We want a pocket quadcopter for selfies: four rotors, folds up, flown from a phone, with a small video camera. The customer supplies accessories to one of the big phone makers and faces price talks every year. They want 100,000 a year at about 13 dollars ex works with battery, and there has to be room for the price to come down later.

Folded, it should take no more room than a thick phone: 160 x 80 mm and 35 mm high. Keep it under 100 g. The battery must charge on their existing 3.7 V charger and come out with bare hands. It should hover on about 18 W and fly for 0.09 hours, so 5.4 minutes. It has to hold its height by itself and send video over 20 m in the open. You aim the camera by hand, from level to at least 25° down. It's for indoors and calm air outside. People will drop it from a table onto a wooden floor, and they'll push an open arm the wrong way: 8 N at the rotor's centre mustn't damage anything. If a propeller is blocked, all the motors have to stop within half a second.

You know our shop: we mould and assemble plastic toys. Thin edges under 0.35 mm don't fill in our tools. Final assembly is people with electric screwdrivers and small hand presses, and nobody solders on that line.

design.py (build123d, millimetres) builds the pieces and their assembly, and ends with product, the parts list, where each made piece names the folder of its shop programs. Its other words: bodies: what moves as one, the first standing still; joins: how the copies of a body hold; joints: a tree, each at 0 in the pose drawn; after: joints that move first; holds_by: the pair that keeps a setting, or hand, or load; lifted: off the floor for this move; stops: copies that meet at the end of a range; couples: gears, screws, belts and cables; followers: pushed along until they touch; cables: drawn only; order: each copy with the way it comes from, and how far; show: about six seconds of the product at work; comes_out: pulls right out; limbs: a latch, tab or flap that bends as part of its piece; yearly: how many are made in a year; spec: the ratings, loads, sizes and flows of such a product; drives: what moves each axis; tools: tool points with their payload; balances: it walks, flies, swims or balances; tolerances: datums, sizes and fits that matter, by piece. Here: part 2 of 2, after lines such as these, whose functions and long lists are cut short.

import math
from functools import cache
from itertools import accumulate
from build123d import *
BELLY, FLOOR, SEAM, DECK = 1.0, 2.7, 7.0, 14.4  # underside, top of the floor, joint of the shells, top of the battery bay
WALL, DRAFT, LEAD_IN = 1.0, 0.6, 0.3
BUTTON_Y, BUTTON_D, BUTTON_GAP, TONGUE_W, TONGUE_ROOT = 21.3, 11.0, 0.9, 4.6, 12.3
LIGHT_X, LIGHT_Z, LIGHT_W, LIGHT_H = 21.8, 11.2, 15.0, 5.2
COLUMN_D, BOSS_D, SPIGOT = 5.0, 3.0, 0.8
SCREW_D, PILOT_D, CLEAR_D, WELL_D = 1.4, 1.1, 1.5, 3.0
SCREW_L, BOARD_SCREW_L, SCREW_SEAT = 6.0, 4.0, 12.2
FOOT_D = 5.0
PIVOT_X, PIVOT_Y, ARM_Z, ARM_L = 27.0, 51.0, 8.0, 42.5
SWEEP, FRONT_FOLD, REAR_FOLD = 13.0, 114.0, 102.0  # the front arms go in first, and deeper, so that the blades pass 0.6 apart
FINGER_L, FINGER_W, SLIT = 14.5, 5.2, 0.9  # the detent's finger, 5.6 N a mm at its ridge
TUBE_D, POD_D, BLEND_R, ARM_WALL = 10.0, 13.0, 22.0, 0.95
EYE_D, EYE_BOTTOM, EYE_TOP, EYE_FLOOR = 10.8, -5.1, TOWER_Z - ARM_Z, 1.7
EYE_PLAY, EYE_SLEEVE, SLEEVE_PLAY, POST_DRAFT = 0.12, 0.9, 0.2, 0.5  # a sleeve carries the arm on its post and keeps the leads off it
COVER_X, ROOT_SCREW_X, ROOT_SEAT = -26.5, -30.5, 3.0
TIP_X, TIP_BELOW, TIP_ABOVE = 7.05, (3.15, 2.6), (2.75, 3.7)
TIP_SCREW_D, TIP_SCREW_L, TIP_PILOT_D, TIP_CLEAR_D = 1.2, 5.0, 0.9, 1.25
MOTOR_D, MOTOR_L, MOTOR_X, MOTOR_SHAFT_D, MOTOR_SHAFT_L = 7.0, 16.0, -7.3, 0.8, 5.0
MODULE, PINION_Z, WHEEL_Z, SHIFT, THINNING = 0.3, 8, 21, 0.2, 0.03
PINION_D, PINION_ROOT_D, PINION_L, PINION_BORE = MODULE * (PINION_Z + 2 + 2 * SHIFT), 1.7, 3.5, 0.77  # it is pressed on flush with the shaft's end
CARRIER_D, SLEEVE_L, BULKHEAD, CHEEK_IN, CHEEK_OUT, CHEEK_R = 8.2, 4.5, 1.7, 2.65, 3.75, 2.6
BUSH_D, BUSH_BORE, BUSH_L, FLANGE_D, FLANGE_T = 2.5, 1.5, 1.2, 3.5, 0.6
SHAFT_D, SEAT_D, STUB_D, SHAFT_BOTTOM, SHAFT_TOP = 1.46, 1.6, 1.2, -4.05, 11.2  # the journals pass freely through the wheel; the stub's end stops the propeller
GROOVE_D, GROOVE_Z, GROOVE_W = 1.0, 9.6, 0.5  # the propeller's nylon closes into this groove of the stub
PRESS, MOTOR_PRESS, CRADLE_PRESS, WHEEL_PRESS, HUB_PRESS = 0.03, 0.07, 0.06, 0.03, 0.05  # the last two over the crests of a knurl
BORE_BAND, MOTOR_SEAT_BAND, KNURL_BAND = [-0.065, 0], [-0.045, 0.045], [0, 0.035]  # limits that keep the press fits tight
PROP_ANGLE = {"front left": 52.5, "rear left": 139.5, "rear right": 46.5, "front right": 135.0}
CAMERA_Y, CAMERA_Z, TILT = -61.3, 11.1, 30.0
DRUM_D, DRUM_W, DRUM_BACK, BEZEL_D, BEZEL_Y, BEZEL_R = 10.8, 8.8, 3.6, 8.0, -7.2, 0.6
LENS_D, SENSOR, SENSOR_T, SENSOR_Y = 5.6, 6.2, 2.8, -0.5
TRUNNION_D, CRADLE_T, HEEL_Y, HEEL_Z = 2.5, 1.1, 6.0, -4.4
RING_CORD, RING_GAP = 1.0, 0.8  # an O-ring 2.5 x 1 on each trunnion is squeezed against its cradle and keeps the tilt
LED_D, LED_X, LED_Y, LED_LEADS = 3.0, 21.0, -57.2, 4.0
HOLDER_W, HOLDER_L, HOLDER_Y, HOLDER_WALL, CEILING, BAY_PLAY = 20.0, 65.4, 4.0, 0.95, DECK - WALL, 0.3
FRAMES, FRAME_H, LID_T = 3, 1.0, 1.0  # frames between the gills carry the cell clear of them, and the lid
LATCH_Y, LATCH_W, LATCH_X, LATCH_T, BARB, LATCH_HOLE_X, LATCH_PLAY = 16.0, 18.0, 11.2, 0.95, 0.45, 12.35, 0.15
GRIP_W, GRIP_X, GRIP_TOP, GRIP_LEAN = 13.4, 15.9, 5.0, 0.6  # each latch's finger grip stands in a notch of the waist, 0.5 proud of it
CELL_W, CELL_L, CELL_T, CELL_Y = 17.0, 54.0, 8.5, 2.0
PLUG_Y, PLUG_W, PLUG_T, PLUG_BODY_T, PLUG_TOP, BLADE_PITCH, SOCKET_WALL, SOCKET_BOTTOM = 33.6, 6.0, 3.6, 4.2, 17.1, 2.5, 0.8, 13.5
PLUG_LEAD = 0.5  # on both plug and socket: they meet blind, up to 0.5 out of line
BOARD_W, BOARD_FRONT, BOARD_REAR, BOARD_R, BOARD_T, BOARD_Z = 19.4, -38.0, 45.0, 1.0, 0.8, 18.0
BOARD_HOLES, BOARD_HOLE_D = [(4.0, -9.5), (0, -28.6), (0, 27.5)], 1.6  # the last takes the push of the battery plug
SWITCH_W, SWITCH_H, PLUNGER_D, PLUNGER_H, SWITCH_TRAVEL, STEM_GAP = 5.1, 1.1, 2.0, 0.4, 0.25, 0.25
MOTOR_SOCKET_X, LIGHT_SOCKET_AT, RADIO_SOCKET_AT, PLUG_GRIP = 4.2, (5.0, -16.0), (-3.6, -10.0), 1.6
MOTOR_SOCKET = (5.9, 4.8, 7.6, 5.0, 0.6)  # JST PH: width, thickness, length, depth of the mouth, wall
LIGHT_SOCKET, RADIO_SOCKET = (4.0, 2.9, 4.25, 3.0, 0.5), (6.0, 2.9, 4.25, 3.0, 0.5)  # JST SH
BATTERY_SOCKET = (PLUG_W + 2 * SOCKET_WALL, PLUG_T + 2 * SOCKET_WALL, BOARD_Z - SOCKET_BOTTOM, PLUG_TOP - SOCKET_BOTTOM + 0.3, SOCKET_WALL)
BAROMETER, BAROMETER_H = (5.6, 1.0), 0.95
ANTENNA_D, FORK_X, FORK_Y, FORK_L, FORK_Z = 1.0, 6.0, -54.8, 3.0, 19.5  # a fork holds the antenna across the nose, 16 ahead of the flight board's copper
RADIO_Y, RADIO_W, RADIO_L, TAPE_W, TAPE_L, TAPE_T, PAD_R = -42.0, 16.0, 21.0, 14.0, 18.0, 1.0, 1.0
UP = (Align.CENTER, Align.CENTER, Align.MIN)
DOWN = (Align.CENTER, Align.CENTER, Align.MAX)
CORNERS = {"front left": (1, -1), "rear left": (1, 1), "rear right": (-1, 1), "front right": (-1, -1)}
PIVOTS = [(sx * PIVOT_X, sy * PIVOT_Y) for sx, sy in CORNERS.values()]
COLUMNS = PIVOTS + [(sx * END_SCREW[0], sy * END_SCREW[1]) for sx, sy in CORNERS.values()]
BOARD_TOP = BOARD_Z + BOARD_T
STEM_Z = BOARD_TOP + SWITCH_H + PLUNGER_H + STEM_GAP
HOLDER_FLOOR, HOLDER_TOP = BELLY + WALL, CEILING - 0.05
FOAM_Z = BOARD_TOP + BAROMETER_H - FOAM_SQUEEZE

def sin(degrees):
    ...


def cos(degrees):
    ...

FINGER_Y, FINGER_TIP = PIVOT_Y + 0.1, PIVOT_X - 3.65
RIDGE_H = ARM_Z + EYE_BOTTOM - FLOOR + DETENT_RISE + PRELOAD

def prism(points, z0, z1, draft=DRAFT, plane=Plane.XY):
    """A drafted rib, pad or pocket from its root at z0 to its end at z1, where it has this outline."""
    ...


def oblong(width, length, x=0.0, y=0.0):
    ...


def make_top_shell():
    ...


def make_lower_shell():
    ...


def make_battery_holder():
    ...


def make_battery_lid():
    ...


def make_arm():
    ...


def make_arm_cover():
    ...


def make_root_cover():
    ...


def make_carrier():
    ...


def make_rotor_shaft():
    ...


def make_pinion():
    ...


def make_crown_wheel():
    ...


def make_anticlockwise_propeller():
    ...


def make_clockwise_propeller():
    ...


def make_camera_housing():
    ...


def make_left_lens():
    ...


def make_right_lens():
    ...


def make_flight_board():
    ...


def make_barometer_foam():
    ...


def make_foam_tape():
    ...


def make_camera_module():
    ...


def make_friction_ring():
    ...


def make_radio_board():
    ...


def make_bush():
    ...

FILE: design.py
def make_motor():
    with BuildPart() as motor:
        Cylinder(MOTOR_D / 2, MOTOR_L, align=DOWN)
        chamfer(motor.edges().filter_by(GeomType.CIRCLE), 0.2)
        Cylinder(1.0, 0.5, align=UP)
        Cylinder(MOTOR_SHAFT_D / 2 + 0.02, 2 * (MOTOR_L - 1.9), mode=Mode.SUBTRACT)
    return motor.part


def make_motor_shaft():
    with BuildPart() as shaft, Locations((0, 0, MOTOR_SHAFT_L)):
        Cylinder(MOTOR_SHAFT_D / 2, MOTOR_SHAFT_L + MOTOR_L - 2, align=DOWN)
        chamfer(shaft.edges().sort_by(Axis.Z)[-1], 0.1)
    return shaft.part


def make_screw(d, length):
    with BuildPart() as screw:
        with BuildSketch(Plane.XZ):
            Polygon((0, -length), (0.1 * d, -length), (d / 2, 0.8 * d - length), (d / 2, 0), (0.95 * d, 0), (0.95 * d, 0.48 * d), (0.67 * d, 0.83 * d), (0, 0.83 * d), align=None)
        revolve(axis=Axis.Z)
        with Locations((0, 0, 0.5)):
            for turn in (0, 90):
                Box(1.5, 0.35, 1, rotation=(0, 0, turn), align=UP, mode=Mode.SUBTRACT)
    return screw.part


def make_foot():
    with BuildPart() as foot:
        Cone(FOOT_D / 2 - 0.4, FOOT_D / 2, BELLY, align=DOWN)
    return foot.part


def make_led():
    with BuildPart() as led:
        Cylinder(LED_D / 2, 5.16, align=UP)
        fillet(led.edges().sort_by(Axis.Z)[-1], 1.35)
        Cylinder(1.9, 1, align=UP)
        with Locations((1.25, 0), (-1.25, 0)):
            Box(0.5, 0.5, LED_LEADS, align=DOWN)
    return led.part


def make_cell():
    with BuildPart() as cell:
        Box(CELL_W, CELL_L, CELL_T, align=UP)
        fillet(cell.edges().filter_by(Axis.Y), 1.5)
    return cell.part


def make_switch():
    with BuildPart() as switch:
        Box(SWITCH_W, SWITCH_W, SWITCH_H, align=UP)
        with Locations((0, 0, SWITCH_H / 2 - SWITCH_TRAVEL)):
            Cylinder(PLUNGER_D / 2 + 0.05, SWITCH_H, align=UP, mode=Mode.SUBTRACT)
    return switch.part


def make_switch_plunger():
    with BuildPart() as plunger, Locations((0, 0, SWITCH_H / 2)):
        Cylinder(PLUNGER_D / 2, SWITCH_H / 2 + PLUNGER_H, align=UP)
    return plunger.part


def keyed(width, thickness):
    """A plug's section, with the rib that lets it in one way only."""
    with BuildSketch() as section:
        Rectangle(width, thickness)
        with Locations((0, thickness / 2)):
            Rectangle(1, 0.6)
    return section.sketch


def socket(width, thickness, length, depth, wall):
    """Its mouth lies on z = 0, and the plug comes from +z."""
    with BuildPart() as housing:
        Box(width, thickness, length, align=DOWN)
        extrude(keyed(width - 2 * wall, thickness - 2 * wall), -depth, mode=Mode.SUBTRACT)
    return housing.part


def plug(width, thickness, length, depth, wall):
    with BuildPart() as housing:
        extrude(keyed(width - 2 * wall + PRESS, thickness - 2 * wall + PRESS), -depth)
        Box(width - 0.2, thickness - 0.3, PLUG_GRIP, align=UP)
    return housing.part


def make_battery_socket():
    with BuildPart() as housing:
        add(socket(*BATTERY_SOCKET))
        add(prism(oblong(PLUG_W, PLUG_T), 1, -PLUG_LEAD, 45), mode=Mode.SUBTRACT)
    return housing.part


def make_battery_plug():
    height = PLUG_TOP - HOLDER_FLOOR
    with BuildPart() as housing:
        extrude(keyed(PLUG_W - 0.1, PLUG_T - 0.1), height)
        add(prism(oblong(PLUG_W - 0.1 - 2 * PLUG_LEAD, PLUG_T - 0.1 - 2 * PLUG_LEAD), 0, height, 35), mode=Mode.INTERSECT)
        Box(PLUG_W, PLUG_BODY_T, HOLDER_TOP - HOLDER_FLOOR, align=UP)
    return housing.part


# ---- Places
def heading(corner):
    sx, sy = CORNERS[corner]
    return 90 - sx * (90 - sy * SWEEP)


def arm_place(corner):
    sx, sy = CORNERS[corner]
    return Location((sx * PIVOT_X, sy * PIVOT_Y, ARM_Z), heading(corner)) * Pos(ARM_L, 0, 0)


def propeller_place(corner):
    return arm_place(corner) * Rot(0, 0, PROP_ANGLE[corner] - heading(corner))


def socket_place(corner):
    sx, sy = CORNERS[corner]
    return Pos(sx * MOTOR_SOCKET_X, BOARD_REAR if sy > 0 else BOARD_FRONT, BOARD_TOP + MOTOR_SOCKET[1] / 2) * Rot(0, 0, 90 + 90 * sy) * Rot(90, 0, 0)


ARMS = [arm_place(corner) for corner in CORNERS]
MOTORS = [arm * Pos(MOTOR_X, 0, 0) * Rot(0, 90, 0) for arm in ARMS]
HANDS = ["Clockwise" if sx * sy < 0 else "Anticlockwise" for sx, sy in CORNERS.values()]  # rotors seen from above, motors from their shaft's end
CAMERA = Pos(0, CAMERA_Y, CAMERA_Z)
OVER = Rot(180, 0, 0)
LIGHT_SOCKETS = [Pos(way * LIGHT_SOCKET_AT[0], LIGHT_SOCKET_AT[1], BOARD_TOP + LIGHT_SOCKET[2]) for way in (1, -1)]
RADIO_PLUG = Pos(*RADIO_SOCKET_AT, BOARD_TOP + RADIO_SOCKET[2])

if __name__ == "__main__":
    screw, tip_screw, board_screw = make_screw(SCREW_D, SCREW_L), make_screw(TIP_SCREW_D, TIP_SCREW_L), make_screw(SCREW_D, BOARD_SCREW_L)
    foot, led, motor, motor_shaft = make_foot(), make_led(), make_motor(), make_motor_shaft()
    assembly = Compound(children=[
        Location() * make_lower_shell(),  # Lower shell-1
        Location() * make_top_shell(),  # Top shell-1
        Location() * make_left_lens(),  # Left lens-1
        Location() * make_right_lens(),  # Right lens-1
        *[Pos(way * LED_X, LED_Y, LIGHT_Z) * Rot(90, 0, 90) * led for way in (1, -1)],  # Headlight
        CAMERA * make_camera_housing(),  # Camera housing-1
        CAMERA * make_camera_module(),  # Camera module-1
        *[CAMERA * Pos(way * (DRUM_W + RING_GAP) / 2, 0, 0) * Rot(0, 90, 0) * make_friction_ring() for way in (1, -1)],  # Friction ring
        Pos(0, RADIO_Y, FLOOR) * make_foam_tape(),  # Foam tape-1
        Pos(0, RADIO_Y, FLOOR + TAPE_T) * make_radio_board(),  # Radio board-1
        Pos(0, 0, BOARD_Z) * make_flight_board(),  # Flight board-1
        Pos(*BAROMETER, FOAM_Z) * make_barometer_foam(),  # Barometer foam-1
        Pos(0, BUTTON_Y, BOARD_TOP) * make_switch(),  # Switch-1
        Pos(0, BUTTON_Y, BOARD_TOP) * make_switch_plunger(),  # Switch plunger-1
        *[socket_place(corner) * socket(*MOTOR_SOCKET) for corner in CORNERS],  # Motor socket
        *[socket_place(corner) * plug(*MOTOR_SOCKET) for corner in CORNERS],  # Motor plug
        *[place * socket(*LIGHT_SOCKET) for place in LIGHT_SOCKETS],  # Light socket
        *[place * plug(*LIGHT_SOCKET) for place in LIGHT_SOCKETS],  # Light plug
        RADIO_PLUG * socket(*RADIO_SOCKET),  # Radio socket-1
        RADIO_PLUG * plug(*RADIO_SOCKET),  # Radio plug-1
        Pos(0, PLUG_Y, SOCKET_BOTTOM) * Rot(0, 180, 0) * make_battery_socket(),  # Battery socket-1
        Location() * make_battery_holder(),  # Battery holder-1
        Location() * make_battery_lid(),  # Battery lid-1
        Pos(0, CELL_Y, HOLDER_FLOOR + FRAME_H) * make_cell(),  # Cell-1
        Pos(0, PLUG_Y, HOLDER_FLOOR) * make_battery_plug(),  # Battery plug-1
        *[arm * make_arm() for arm in ARMS],  # Arm
        *[arm * make_arm_cover() for arm in ARMS],  # Arm cover
        *[arm * make_root_cover() for arm in ARMS],  # Root cover
        *[arm * make_carrier() for arm in ARMS],  # Carrier
        *[arm * way * Pos(0, 0, CHEEK_OUT) * make_bush() for way in (Location(), OVER) for arm in ARMS],  # Bush
        *[place * motor for place in MOTORS[0::2]],  # Clockwise motor
        *[place * motor for place in MOTORS[1::2]],  # Anticlockwise motor
        *[place * motor_shaft for place in MOTORS[0::2]],  # Clockwise motor shaft
        *[place * motor_shaft for place in MOTORS[1::2]],  # Anticlockwise motor shaft
        *[place * Pos(0, 0, MOTOR_SHAFT_L - PINION_L) * make_pinion() for place in MOTORS],  # Pinion
        *[arm * make_crown_wheel() for arm in ARMS],  # Crown wheel
        *[arm * make_rotor_shaft() for arm in ARMS],  # Rotor shaft
        *[propeller_place(corner) * make_clockwise_propeller() for corner in ("front left", "rear right")],  # Clockwise propeller
        *[propeller_place(corner) * make_anticlockwise_propeller() for corner in ("rear left", "front right")],  # Anticlockwise propeller
        *[arm * Pos(ROOT_SCREW_X, 0, ROOT_SEAT) * screw for arm in ARMS],  # Screw
        *[arm * Pos(TIP_X, 0, -TIP_BELOW[1]) * OVER * tip_screw for arm in ARMS],  # Tip screw
        *[Pos(*at, SCREW_SEAT) * OVER * screw for at in COLUMNS],  # Screw
        *[Pos(*at, BOARD_TOP) * board_screw for at in BOARD_HOLES],  # Board screw
        *[Pos(*at, BELLY) * foot for at in PIVOTS],  # Foot
    ])


# ---- The product
def point(place, *at):
    return [round(v, 3) for v in (place * Pos(*at)).position]


def way_of(place, *along):
    return [round(v, 5) for v in (place * Pos(*along)).position - place.position]


def made(name, material, finish):
    return {name: {"folder": name.lower().replace(" ", "_"), "material": material, "finish": finish}}


def bought(name, what, finish, grams):
    return {name: {"bought": what, "finish": finish, "grams": grams}}


def put(copies, way=None, travel=None):
    return {"put": [copies] if isinstance(copies, str) else copies, **({"from": way, "travel": travel} if way else {})}


ABOVE, BELOW = [0, 0, 1], [0, 0, -1]
PROPELLERS = [f"{hand} propeller-{k // 2 + 1}" for k, hand in enumerate(HANDS)]
MOTOR_KINDS = {"Clockwise": "coreless motor 7 x 16, 3.7 V 7 W, 65000 rpm, clockwise, red and blue leads",
               "Anticlockwise": "coreless motor 7 x 16, 3.7 V 7 W, 65000 rpm, anticlockwise, white and black leads"}
STOW = {"front left": 90, "rear left": 96, "rear right": 84, "front right": 90}  # the blades' heading in the folded body
# Motor: 0.54 mN m an ampere, 0.42 ohm, 0.1 A unloaded; 21:8 at 90%. Switch, shunt and leads add 0.06 ohm; cell, protection and plug 0.07 for all four.
# It hovers at 13400 rpm on 0.0016 N m and 2.6 V. Full thrust is 1.4 x its weight down to 3.8 V in the cell, 1.35 at 3.7 V and 1.25 at 3.5 V.
ROTOR_RATED, ROTOR_PEAK, ROTOR_RPM = 0.0019, 0.0024, 16000  # N m at 1.6 A and at 2 A
DETENT_BEND, LATCH_PRESS = 3.8, 4.8
LEAD_LOOP, LOOP_Z = [((17, 53.4), (0, 1)), ((14.4, 56), (-1, 0)), ((11.8, 53.4), (0, -1)), ((9, 50.6), (-1, 0))], 7.0  # place and heading of the loop that a folding arm draws on
FLAT_LOOP_Z = 14.0  # the camera's flat cable arches over the heel, which rises as it tilts
bodies, joins, joints, stops, couples, limbs, followers, drives, cables, arm_steps, folds, stowed = {}, [], [], [], [], [], [], [], [], [], {}, {}

for n, (corner, (sx, sy)) in enumerate(CORNERS.items(), 1):
    arm, propeller = arm_place(corner), PROPELLERS[n - 1]
    motor, motor_shaft = (propeller.replace("propeller", piece) for piece in ("motor", "motor shaft"))
    outward, inward = way_of(arm, 1, 0, 0), way_of(arm, -1, 0, 0)
    fold, rotor, spindle, detent = (f"{corner} {what}" for what in ("fold", "rotor", "motor", "detent"))
    folds[fold] = FRONT_FOLD if sy < 0 else REAR_FOLD
    stowed[rotor] = (STOW[corner] - PROP_ANGLE[corner] + sx * sy * folds[fold] + 90) % 180 - 90
    bodies[f"{corner} arm"] = [f"{piece}-{n}" for piece in ("Arm", "Arm cover", "Root cover", "Carrier", "Bush", "Screw")] + [motor, f"Bush-{n + 4}", f"Tip screw-{n}"]
    bodies[rotor] = [f"Rotor shaft-{n}", f"Crown wheel-{n}", propeller]
    bodies[spindle] = [motor_shaft, f"Pinion-{n}"]
    joins += [[a, b, "press"] for a, b in ((f"Bush-{n}", f"Carrier-{n}"), (f"Bush-{n + 4}", f"Carrier-{n}"), (motor, f"Carrier-{n}"), (f"Pinion-{n}", motor_shaft),
                                           (f"Crown wheel-{n}", f"Rotor shaft-{n}"), (propeller, f"Rotor shaft-{n}"), (f"Motor plug-{n}", f"Motor socket-{n}"))]
    joins += [[f"Motor socket-{n}", "Flight board-1", "solder"], [f"Foot-{n}", "Lower shell-1", "glue"]]
    # The fold is held by the detent finger in the lower shell's floor, not by a tight fit
    joints += [
        {"name": fold, "type": "hinge", "on": "frame", "moves": f"{corner} arm", "at": point(arm, -ARM_L, 0, 0), "axis": [0, 0, -sx * sy], "range": [0, folds[fold]],
         "after": {rotor: stowed[rotor]}, "holds_by": ["Lower shell-1", f"Arm-{n}"]},
        {"name": rotor, "type": "hinge", "on": f"{corner} arm", "moves": rotor, "at": point(arm, 0, 0, 0), "axis": ABOVE},
        {"name": spindle, "type": "hinge", "on": f"{corner} arm", "moves": spindle, "at": point(arm, MOTOR_X, 0, 0), "axis": outward}]
    stops += [{"joint": fold, "at": at, "between": [f"Arm-{n}", "Lower shell-1"]} for at in (0, folds[fold])]
    couples += [{"follows": spindle, "drive": rotor, "ratio": WHEEL_Z / PINION_Z, "between": [f"Pinion-{n}", f"Crown wheel-{n}"]}]
    drives += [{"joint": rotor, "by": [motor, motor_shaft], "rated": ROTOR_RATED, "peak": ROTOR_PEAK, "speed": ROTOR_RPM * 6, "brake": False}]
    xs, ys = sorted(sx * x for x in (FINGER_TIP - FINGER_L, FINGER_TIP + SLIT / 2)), [sy * FINGER_Y + way * (FINGER_W + SLIT) / 2 for way in (-1, 1)]
    limbs += [{"name": detent, "of": "Lower shell-1", "box": [[xs[0], ys[0], 0], [xs[1], ys[1], FLOOR + RIDGE_H + 0.2]], "at": [sx * (FINGER_TIP - FINGER_L), sy * FINGER_Y, (BELLY + FLOOR) / 2], "axis": [0, sx, 0], "range": [0, DETENT_BEND]}]
    followers += [{"joint": detent, "between": [detent, f"Arm-{n}"], "toward": -1}]
    arm_steps += [
        {"group": spindle, "steps": [put([motor, motor_shaft]), put(f"Pinion-{n}", outward, 6)]},
        {"group": f"{corner} drive", "steps": [put(f"Carrier-{n}"), put(f"Bush-{n + 4}", BELOW, 5), put(f"Crown wheel-{n}", outward, 8), put(f"Rotor shaft-{n}", ABOVE, 12),
                                               put(f"Bush-{n}", ABOVE, 10), put(f"@{spindle}", inward, 12)]},
        {"group": f"{corner} arm", "steps": [put(f"Arm-{n}"), put(f"@{corner} drive", ABOVE, 10), put(f"Arm cover-{n}", ABOVE, 15), put(f"Root cover-{n}", ABOVE, 10),
                                             put(f"Screw-{n}", ABOVE, 10), put(f"Tip screw-{n}", BELOW, 10)]}]
    # The motor's two leads pass the screw boss, lie in the channel round the eye's sleeve, leave the eye, and run in a slack loop to their plug
    channel = (COLUMN_D + EYE_PLAY + 2 * EYE_SLEEVE + EYE_D - 2 * ARM_WALL) / 4
    for way, colour in zip((1, -1), ("red", "blue") if sx * sy < 0 else ("white", "black")):
        lane = [((MOTOR_X - MOTOR_L, 1.2, -0.5), (-1, 0, 0)), ((ROOT_SCREW_X, 2.8, -1), (-1, 0, 0)), ((5.5 - ARM_L, 2.8, -1), (-1, 0, 0)),
                *[((channel * cos(a) - ARM_L, channel * sin(a), -1), (-sin(a), cos(a), 0)) for a in (60, 90, 120, 150)], ((-ARM_L - 6.5, 0.6, -1), (-1, 0, 0))]
        side = way * sx * sy
        through = [[f"{corner} arm", point(arm, x, side * y, z), way_of(arm, a, side * b, c)] for (x, y, z), (a, b, c) in lane]
        end = point(socket_place(corner), 0, 0, PLUG_GRIP)
        rise = abs(end[1]) + 6
        through += [*[["frame", [sx * x, sy * y, LOOP_Z + way * 0.4], [sx * a, sy * b, 0]] for (x, y), (a, b) in LEAD_LOOP], ["frame", [end[0] + sy * way, sy * rise, 14], [0, 0, 1]],
                    ["frame", [end[0] + sy * way, sy * (rise - 4), end[2]], [0, -sy, 0]], ["frame", [end[0] + sy * way, end[1], end[2]], [0, -sy, 0]]]
        cables += [{"d": 0.6, "finish": f"{colour} plastic", "through": through}]

PLUG_END = BOARD_TOP + LIGHT_SOCKET[2] + PLUG_GRIP
for sx in (1, -1):
    for way, colour in ((1, "red"), (-1, "black")):
        x, y = LIGHT_SOCKET_AT[0] + sx * way * 0.5, LIGHT_SOCKET_AT[1]
        cables += [{"d": 0.5, "finish": f"{colour} plastic", "through": [
            ["frame", [sx * LED_X, LED_Y + LED_LEADS, LIGHT_Z - way * 1.25], [0, 1, 0]], ["frame", [sx * 17, -51.5, 12 - way], [-sx, 0, 0.3]], ["frame", [sx * (x + 2.5), -46, 22], [-sx * 0.2, 1, 0.8]],
            ["frame", [sx * (x + 1), -36, 25.5], [0, 1, 0.1]], ["frame", [sx * x, y - 2.5, PLUG_END + 2.3], [0, 1, 0]], ["frame", [sx * x, y, PLUG_END], BELOW]]}]
RADIO_TOP = FLOOR + TAPE_T + BOARD_T
for k, colour in enumerate(("red", "yellow", "green", "black")):
    x, (x_end, y) = k - 1.5, RADIO_SOCKET_AT
    cables += [{"d": 0.5, "finish": f"{colour} plastic", "through": [
        ["frame", [x, RADIO_Y - 2.5, RADIO_TOP + 3], ABOVE], ["frame", [x, RADIO_Y - 2, 20], [0, 0.2, 1]], ["frame", [x, -36, 25.5], [0, 1, 0.1]], ["frame", [x - 0.5, -22, 27], [0, 1, 0]],
        ["frame", [x + x_end, y - 2.5, PLUG_END + 2.6], [-0.2, 1, 0]], ["frame", [x + x_end, y, PLUG_END], BELOW]]}]
cables += [
    *[{"d": 0.3, "finish": "orange plastic", "through": [["camera", [x, CAMERA_Y + SENSOR_Y + SENSOR_T, CAMERA_Z], [0, 1, 0]], ["frame", [x, CAMERA_Y + HEEL_Y + 1, FLAT_LOOP_Z], [0, 1, 0]],
                                                       ["frame", [x, RADIO_Y - 9.7, 9], BELOW], ["frame", [x, RADIO_Y - 8, RADIO_TOP + 0.6], [0, 1, 0]]]} for x in (-1.5, -0.5, 0.5, 1.5)],
    {"d": ANTENNA_D, "finish": "grey plastic", "through": [["frame", [-FORK_X, RADIO_Y - 9.5, RADIO_TOP], ABOVE], ["frame", [-FORK_X, FORK_Y + 0.8, FORK_Z - 5], [0, -0.2, 1]],
                                                         ["frame", [5 - FORK_X, FORK_Y, FORK_Z], [1, 0, 0]], ["frame", [FORK_X, FORK_Y, FORK_Z], [1, 0, 0]], ["frame", [FORK_X + 5, FORK_Y, FORK_Z], [1, 0, 0]]]},
    *[{"d": 1.2, "finish": f"{colour} rubber", "through": [["battery", [way * BLADE_PITCH / 2, y, HOLDER_FLOOR + FRAME_H + CELL_T / 2], [0, 1, 0]] for y in (CELL_Y + CELL_L / 2, PLUG_Y - PLUG_BODY_T / 2)]}
      for way, colour in ((-1, "red"), (1, "black"))]]

for name, way in (("left latch", 1), ("right latch", -1)):
    xs = sorted(way * x for x in (LATCH_X - 0.5, GRIP_X + 1))
    limbs += [{"name": name, "of": "Battery holder-1", "box": [[xs[0], LATCH_Y - LATCH_W, 0], [xs[1], LATCH_Y + LATCH_W, CEILING - WALL - 0.2]],
               "at": [way * (LATCH_X + LATCH_T / 2), LATCH_Y, CEILING - WALL - 0.2], "axis": [0, way, 0], "range": [0, LATCH_PRESS]}]

product = {
    "name": "Foldable selfie quadcopter",
    "yearly": 100000,
    "pieces": {
        **made("Top shell", "ABS", "white plastic"), **made("Lower shell", "ABS", "white plastic"), **made("Battery holder", "ABS", "white plastic"), **made("Battery lid", "ABS", "white plastic"),
        **made("Left lens", "PC", "clear"), **made("Right lens", "PC", "clear"), **made("Camera housing", "ABS", "black plastic"),
        **made("Arm", "ABS", "white plastic"), **made("Arm cover", "ABS", "white plastic"), **made("Root cover", "ABS", "black plastic"),
        **made("Carrier", "PA6", "black plastic"), **made("Rotor shaft", "stainless steel 304", "stainless steel"),
        **made("Pinion", "PA6", "white plastic"), **made("Crown wheel", "acetal (POM)", "dark grey plastic"),
        **made("Clockwise propeller", "PA6", "black plastic"), **made("Anticlockwise propeller", "PA6", "black plastic"),
        **made("Flight board", "FR4", "blue plastic"), **made("Barometer foam", "foam", "black foam"), **made("Foam tape", "foam", "white foam"),
        **{name: item for hand, kind in MOTOR_KINDS.items() for name, item in (bought(f"{hand} motor", kind, "steel", 2.7) | bought(f"{hand} motor shaft", kind, "steel", 0.07)).items()},
        **bought("Bush", "flanged bush 1.5 x 2.5 x 1.8, sintered bronze, oil-filled", "bronze", 0.06),
        **bought("Cell", "lithium polymer cell 851754, 3.7 V 550 mAh 25C, wrapped, with protection board and thermistor", "aluminium", 14.5),
        **bought("Camera module", "camera module 0.3 MP with lens and flat cable, 2.8 V 0.1 W", "#56627a plastic", 0.5),
        **bought("Radio board", "Wi-Fi video module 2.4 GHz, 3.7 V 0.9 W", "green plastic", 1.6),
        **bought("Switch", "tactile switch 5.1 x 5.1 x 1.5, 1.6 N", "steel", 0.06), **bought("Switch plunger", "tactile switch 5.1 x 5.1 x 1.5, 1.6 N", "brass", 0.01),
        **bought("Motor socket", "JST PH socket, 2 poles, side entry, 2 A", "white plastic", 0.12), **bought("Motor plug", "JST PH plug, 2 poles, 2 A", "white plastic", 0.08),
        **bought("Light socket", "JST SH socket, 2 poles, 1 A", "white plastic", 0.04), **bought("Light plug", "JST SH plug, 2 poles, 1 A", "white plastic", 0.02),
        **bought("Radio socket", "JST SH socket, 4 poles, 1 A", "white plastic", 0.06), **bought("Radio plug", "JST SH plug, 4 poles, 1 A", "white plastic", 0.03),
        **bought("Battery socket", "battery blade socket, 2 poles, 2.5 mm pitch, 10 A, with lead-in", "black plastic", 0.3), **bought("Battery plug", "battery blade plug, 2 poles, 2.5 mm pitch, 10 A, with lead-in", "red plastic", 0.3),
        "Headlight": {"bought": "LED 3", "finish": "clear"}, "Foot": {"bought": "FOOT 5x1"}, "Friction ring": {"bought": "ORING 2.5x1"},
        "Screw": {"bought": "TAPPING 1.4x6"}, "Tip screw": {"bought": "TAPPING 1.2x5"}, "Board screw": {"bought": "TAPPING 1.4x4"}},
    "bodies": {"frame": ["Lower shell-1"], **bodies, "camera": ["Camera housing-1", "Camera module-1", "Friction ring-1", "Friction ring-2"], "battery": ["Battery holder-1", "Battery lid-1", "Cell-1", "Battery plug-1"], "plunger": ["Switch plunger-1"]},
    "joins": joins + [
        ["Left lens-1", "Top shell-1", "glue"], ["Right lens-1", "Top shell-1", "glue"], ["Headlight-1", "Left lens-1", "glue"], ["Headlight-2", "Right lens-1", "glue"],
        ["Camera module-1", "Camera housing-1", "glue"], ["Foam tape-1", "Lower shell-1", "glue"], ["Radio board-1", "Foam tape-1", "glue"], ["Barometer foam-1", "Top shell-1", "glue"],
        ["Cell-1", "Battery holder-1", "glue"], ["Battery plug-1", "Battery holder-1", "glue"], ["Battery lid-1", "Battery holder-1", "glue"],
        *[[part, "Flight board-1", "solder"] for part in ("Switch-1", "Light socket-1", "Light socket-2", "Radio socket-1", "Battery socket-1")],
        *[[f"{kind} plug-{n}", f"{kind} socket-{n}", "press"] for kind, n in (("Light", 1), ("Light", 2), ("Radio", 1))]],
    "joints": joints + [
        {"name": "camera tilt", "type": "hinge", "on": "frame", "moves": "camera", "at": [0, CAMERA_Y, CAMERA_Z], "axis": [1, 0, 0], "range": [0, TILT], "holds_by": ["Friction ring-1", "Lower shell-1"]},
        {"name": "battery", "type": "slide", "on": "frame", "moves": "battery", "at": [0, HOLDER_Y, BELLY], "axis": BELOW, "range": [0, 17], "comes_out": True, "lifted": True,
         "after": {"left latch": LATCH_PRESS, "right latch": LATCH_PRESS}, "holds_by": ["Battery holder-1", "Lower shell-1"]},
        # The button is a tongue of the top shell that bends until its stem presses the plunger; only the plunger's stroke is a joint
        {"name": "switch", "type": "slide", "on": "frame", "moves": "plunger", "at": [0, BUTTON_Y, STEM_Z], "axis": BELOW, "range": [0, SWITCH_TRAVEL]}],
    "limbs": limbs,
    "followers": followers,
    "stops": stops + [{"joint": "camera tilt", "at": at, "between": ["Camera housing-1", "Lower shell-1"]} for at in (0, TILT)] + [{"joint": "battery", "at": 0, "between": ["Battery holder-1", "Lower shell-1"]}],
    "couples": couples,
    "drives": drives,
    "tools": [{"on": "Camera module-1", "at": [0, CAMERA_Y + BEZEL_Y, CAMERA_Z], "payload_kg": 0}],
    "balances": True,
    # Rails. VBAT, 3.7 V from the cell through the blade connector J1: 4.8 A in hover, 8.3 A at full throttle. +3V0, 30 mA, from the regulator U4: controller U1, gyro U2, barometer U3.
    # Motors, 1.4 A in hover and 2 A at full throttle: front left Q1 and J2, rear left Q2 and J3, rear right Q3 and J4, front right Q4 and J5, each by its two leads.
    # The shunts R20 to R23 report the motors' current to U1, which holds it to 8 A in all and stops the four within 0.2 s when a blocked rotor draws more than its throttle accounts for.
    # Headlights, 2 x 10 mA from VBAT: Q5, J6 and J7. Radio board, 0.25 A from VBAT: Q6 and J8, which also carries its serial line; it feeds the camera by the flat cable.
    # The power button SW1 wakes U1 or stops it, and with it all four motors. The cell's protection board cuts a short circuit; only taking the battery out isolates it.
    "cables": cables,
    "order": arm_steps + [
        {"group": "board", "steps": [put("Flight board-1"), put(["Switch-1", "Switch plunger-1"], ABOVE, 5), put([f"Motor socket-{n}" for n in range(1, 5)] + ["Light socket-1", "Light socket-2", "Radio socket-1"], ABOVE, 8),
                                     put("Battery socket-1", BELOW, 8)]},
        {"group": "camera", "steps": [put("Camera housing-1"), put("Camera module-1", [0, 1, 0], 14), put("Friction ring-1", [1, 0, 0], 5), put("Friction ring-2", [-1, 0, 0], 5)]},
        {"group": "left light", "steps": [put("Left lens-1"), put("Headlight-1", [0, 1, 0], 8)]},
        {"group": "right light", "steps": [put("Right lens-1"), put("Headlight-2", [0, 1, 0], 8)]},
        {"group": "top", "steps": [put("Top shell-1"), *[{"put": [f"@{side} light"], "path": [[0, 2.2, 0], [0, 0, -12]]} for side in ("left", "right")], put("Barometer foam-1", BELOW, 18)]},
        {"group": "battery", "steps": [put("Battery holder-1"), put("Battery plug-1", ABOVE, 14), put("Cell-1", ABOVE, 14), put("Battery lid-1", ABOVE, 8)]},
        put("Lower shell-1"), put("Foam tape-1", ABOVE, 16), put("Radio board-1", ABOVE, 16), put("@board", ABOVE, 12), put([f"Board screw-{n}" for n in range(1, 4)], ABOVE, 10), put("@camera", ABOVE, 12),
        *[put(f"@{corner} arm", ABOVE, 16) for corner in CORNERS],
        put(["Motor plug-1", "Motor plug-4"], [0, -1, 0], 6), put(["Motor plug-2", "Motor plug-3"], [0, 1, 0], 6), put(["Light plug-1", "Light plug-2", "Radio plug-1"], ABOVE, 6),
        put("@top", ABOVE, 24), put([f"Screw-{n}" for n in range(5, 13)], BELOW, 20), put([f"Foot-{n}" for n in range(1, 5)], BELOW, 5),
        put(PROPELLERS, ABOVE, 8), put("@battery", BELOW, 19)],
    "show": [
        {"move": {"switch": SWITCH_TRAVEL}, "seconds": 0.2}, {"move": {"switch": 0}, "light": True, "seconds": 0.2}, {"move": {"camera tilt": 20}, "seconds": 0.4},
        {"move": {f"{corner} rotor": stowed[f"{corner} rotor"] + 1440 * sx * sy for corner, (sx, sy) in CORNERS.items()}, "seconds": 2.4, "steady": True},
        {"move": {"camera tilt": 0, **{fold: to for fold, to in folds.items() if "front" in fold}}, "seconds": 0.9}, {"move": {fold: to for fold, to in folds.items() if "rear" in fold}, "seconds": 0.9},
        {"move": {fold: 0 for fold in folds if "rear" in fold}, "seconds": 0.7}, {"move": {fold: 0 for fold in folds if "front" in fold}, "seconds": 0.7}],
    "tolerances": {
        "Pinion": {"features": [{"at": [0, 0, PINION_L / 2], "d": PINION_BORE, "size": BORE_BAND}]},
        "Crown wheel": {"features": [{"at": [0, 0, 0], "d": SEAT_D - WHEEL_PRESS, "size": BORE_BAND}]},
        **{f"{hand} propeller": {"features": [{"at": [0, 0, GROOVE_Z], "d": STUB_D - HUB_PRESS, "size": BORE_BAND}]} for hand in MOTOR_KINDS},
        "Carrier": {"features": [*[{"at": [0, 0, way * (CHEEK_IN + CHEEK_OUT) / 2], "d": BUSH_D - PRESS, "size": BORE_BAND} for way in (1, -1)],
                                 {"at": [MOTOR_X - SLEEVE_L / 2, 0, 0], "d": MOTOR_D - MOTOR_PRESS, "size": MOTOR_SEAT_BAND}]},
        "Rotor shaft": {"features": [{"at": [0, 0, 0], "d": SEAT_D, "size": KNURL_BAND}]}},
    "spec": {"grams": 75, "volts": 3.7, "watts": 18, "run_hours": 0.09},
}
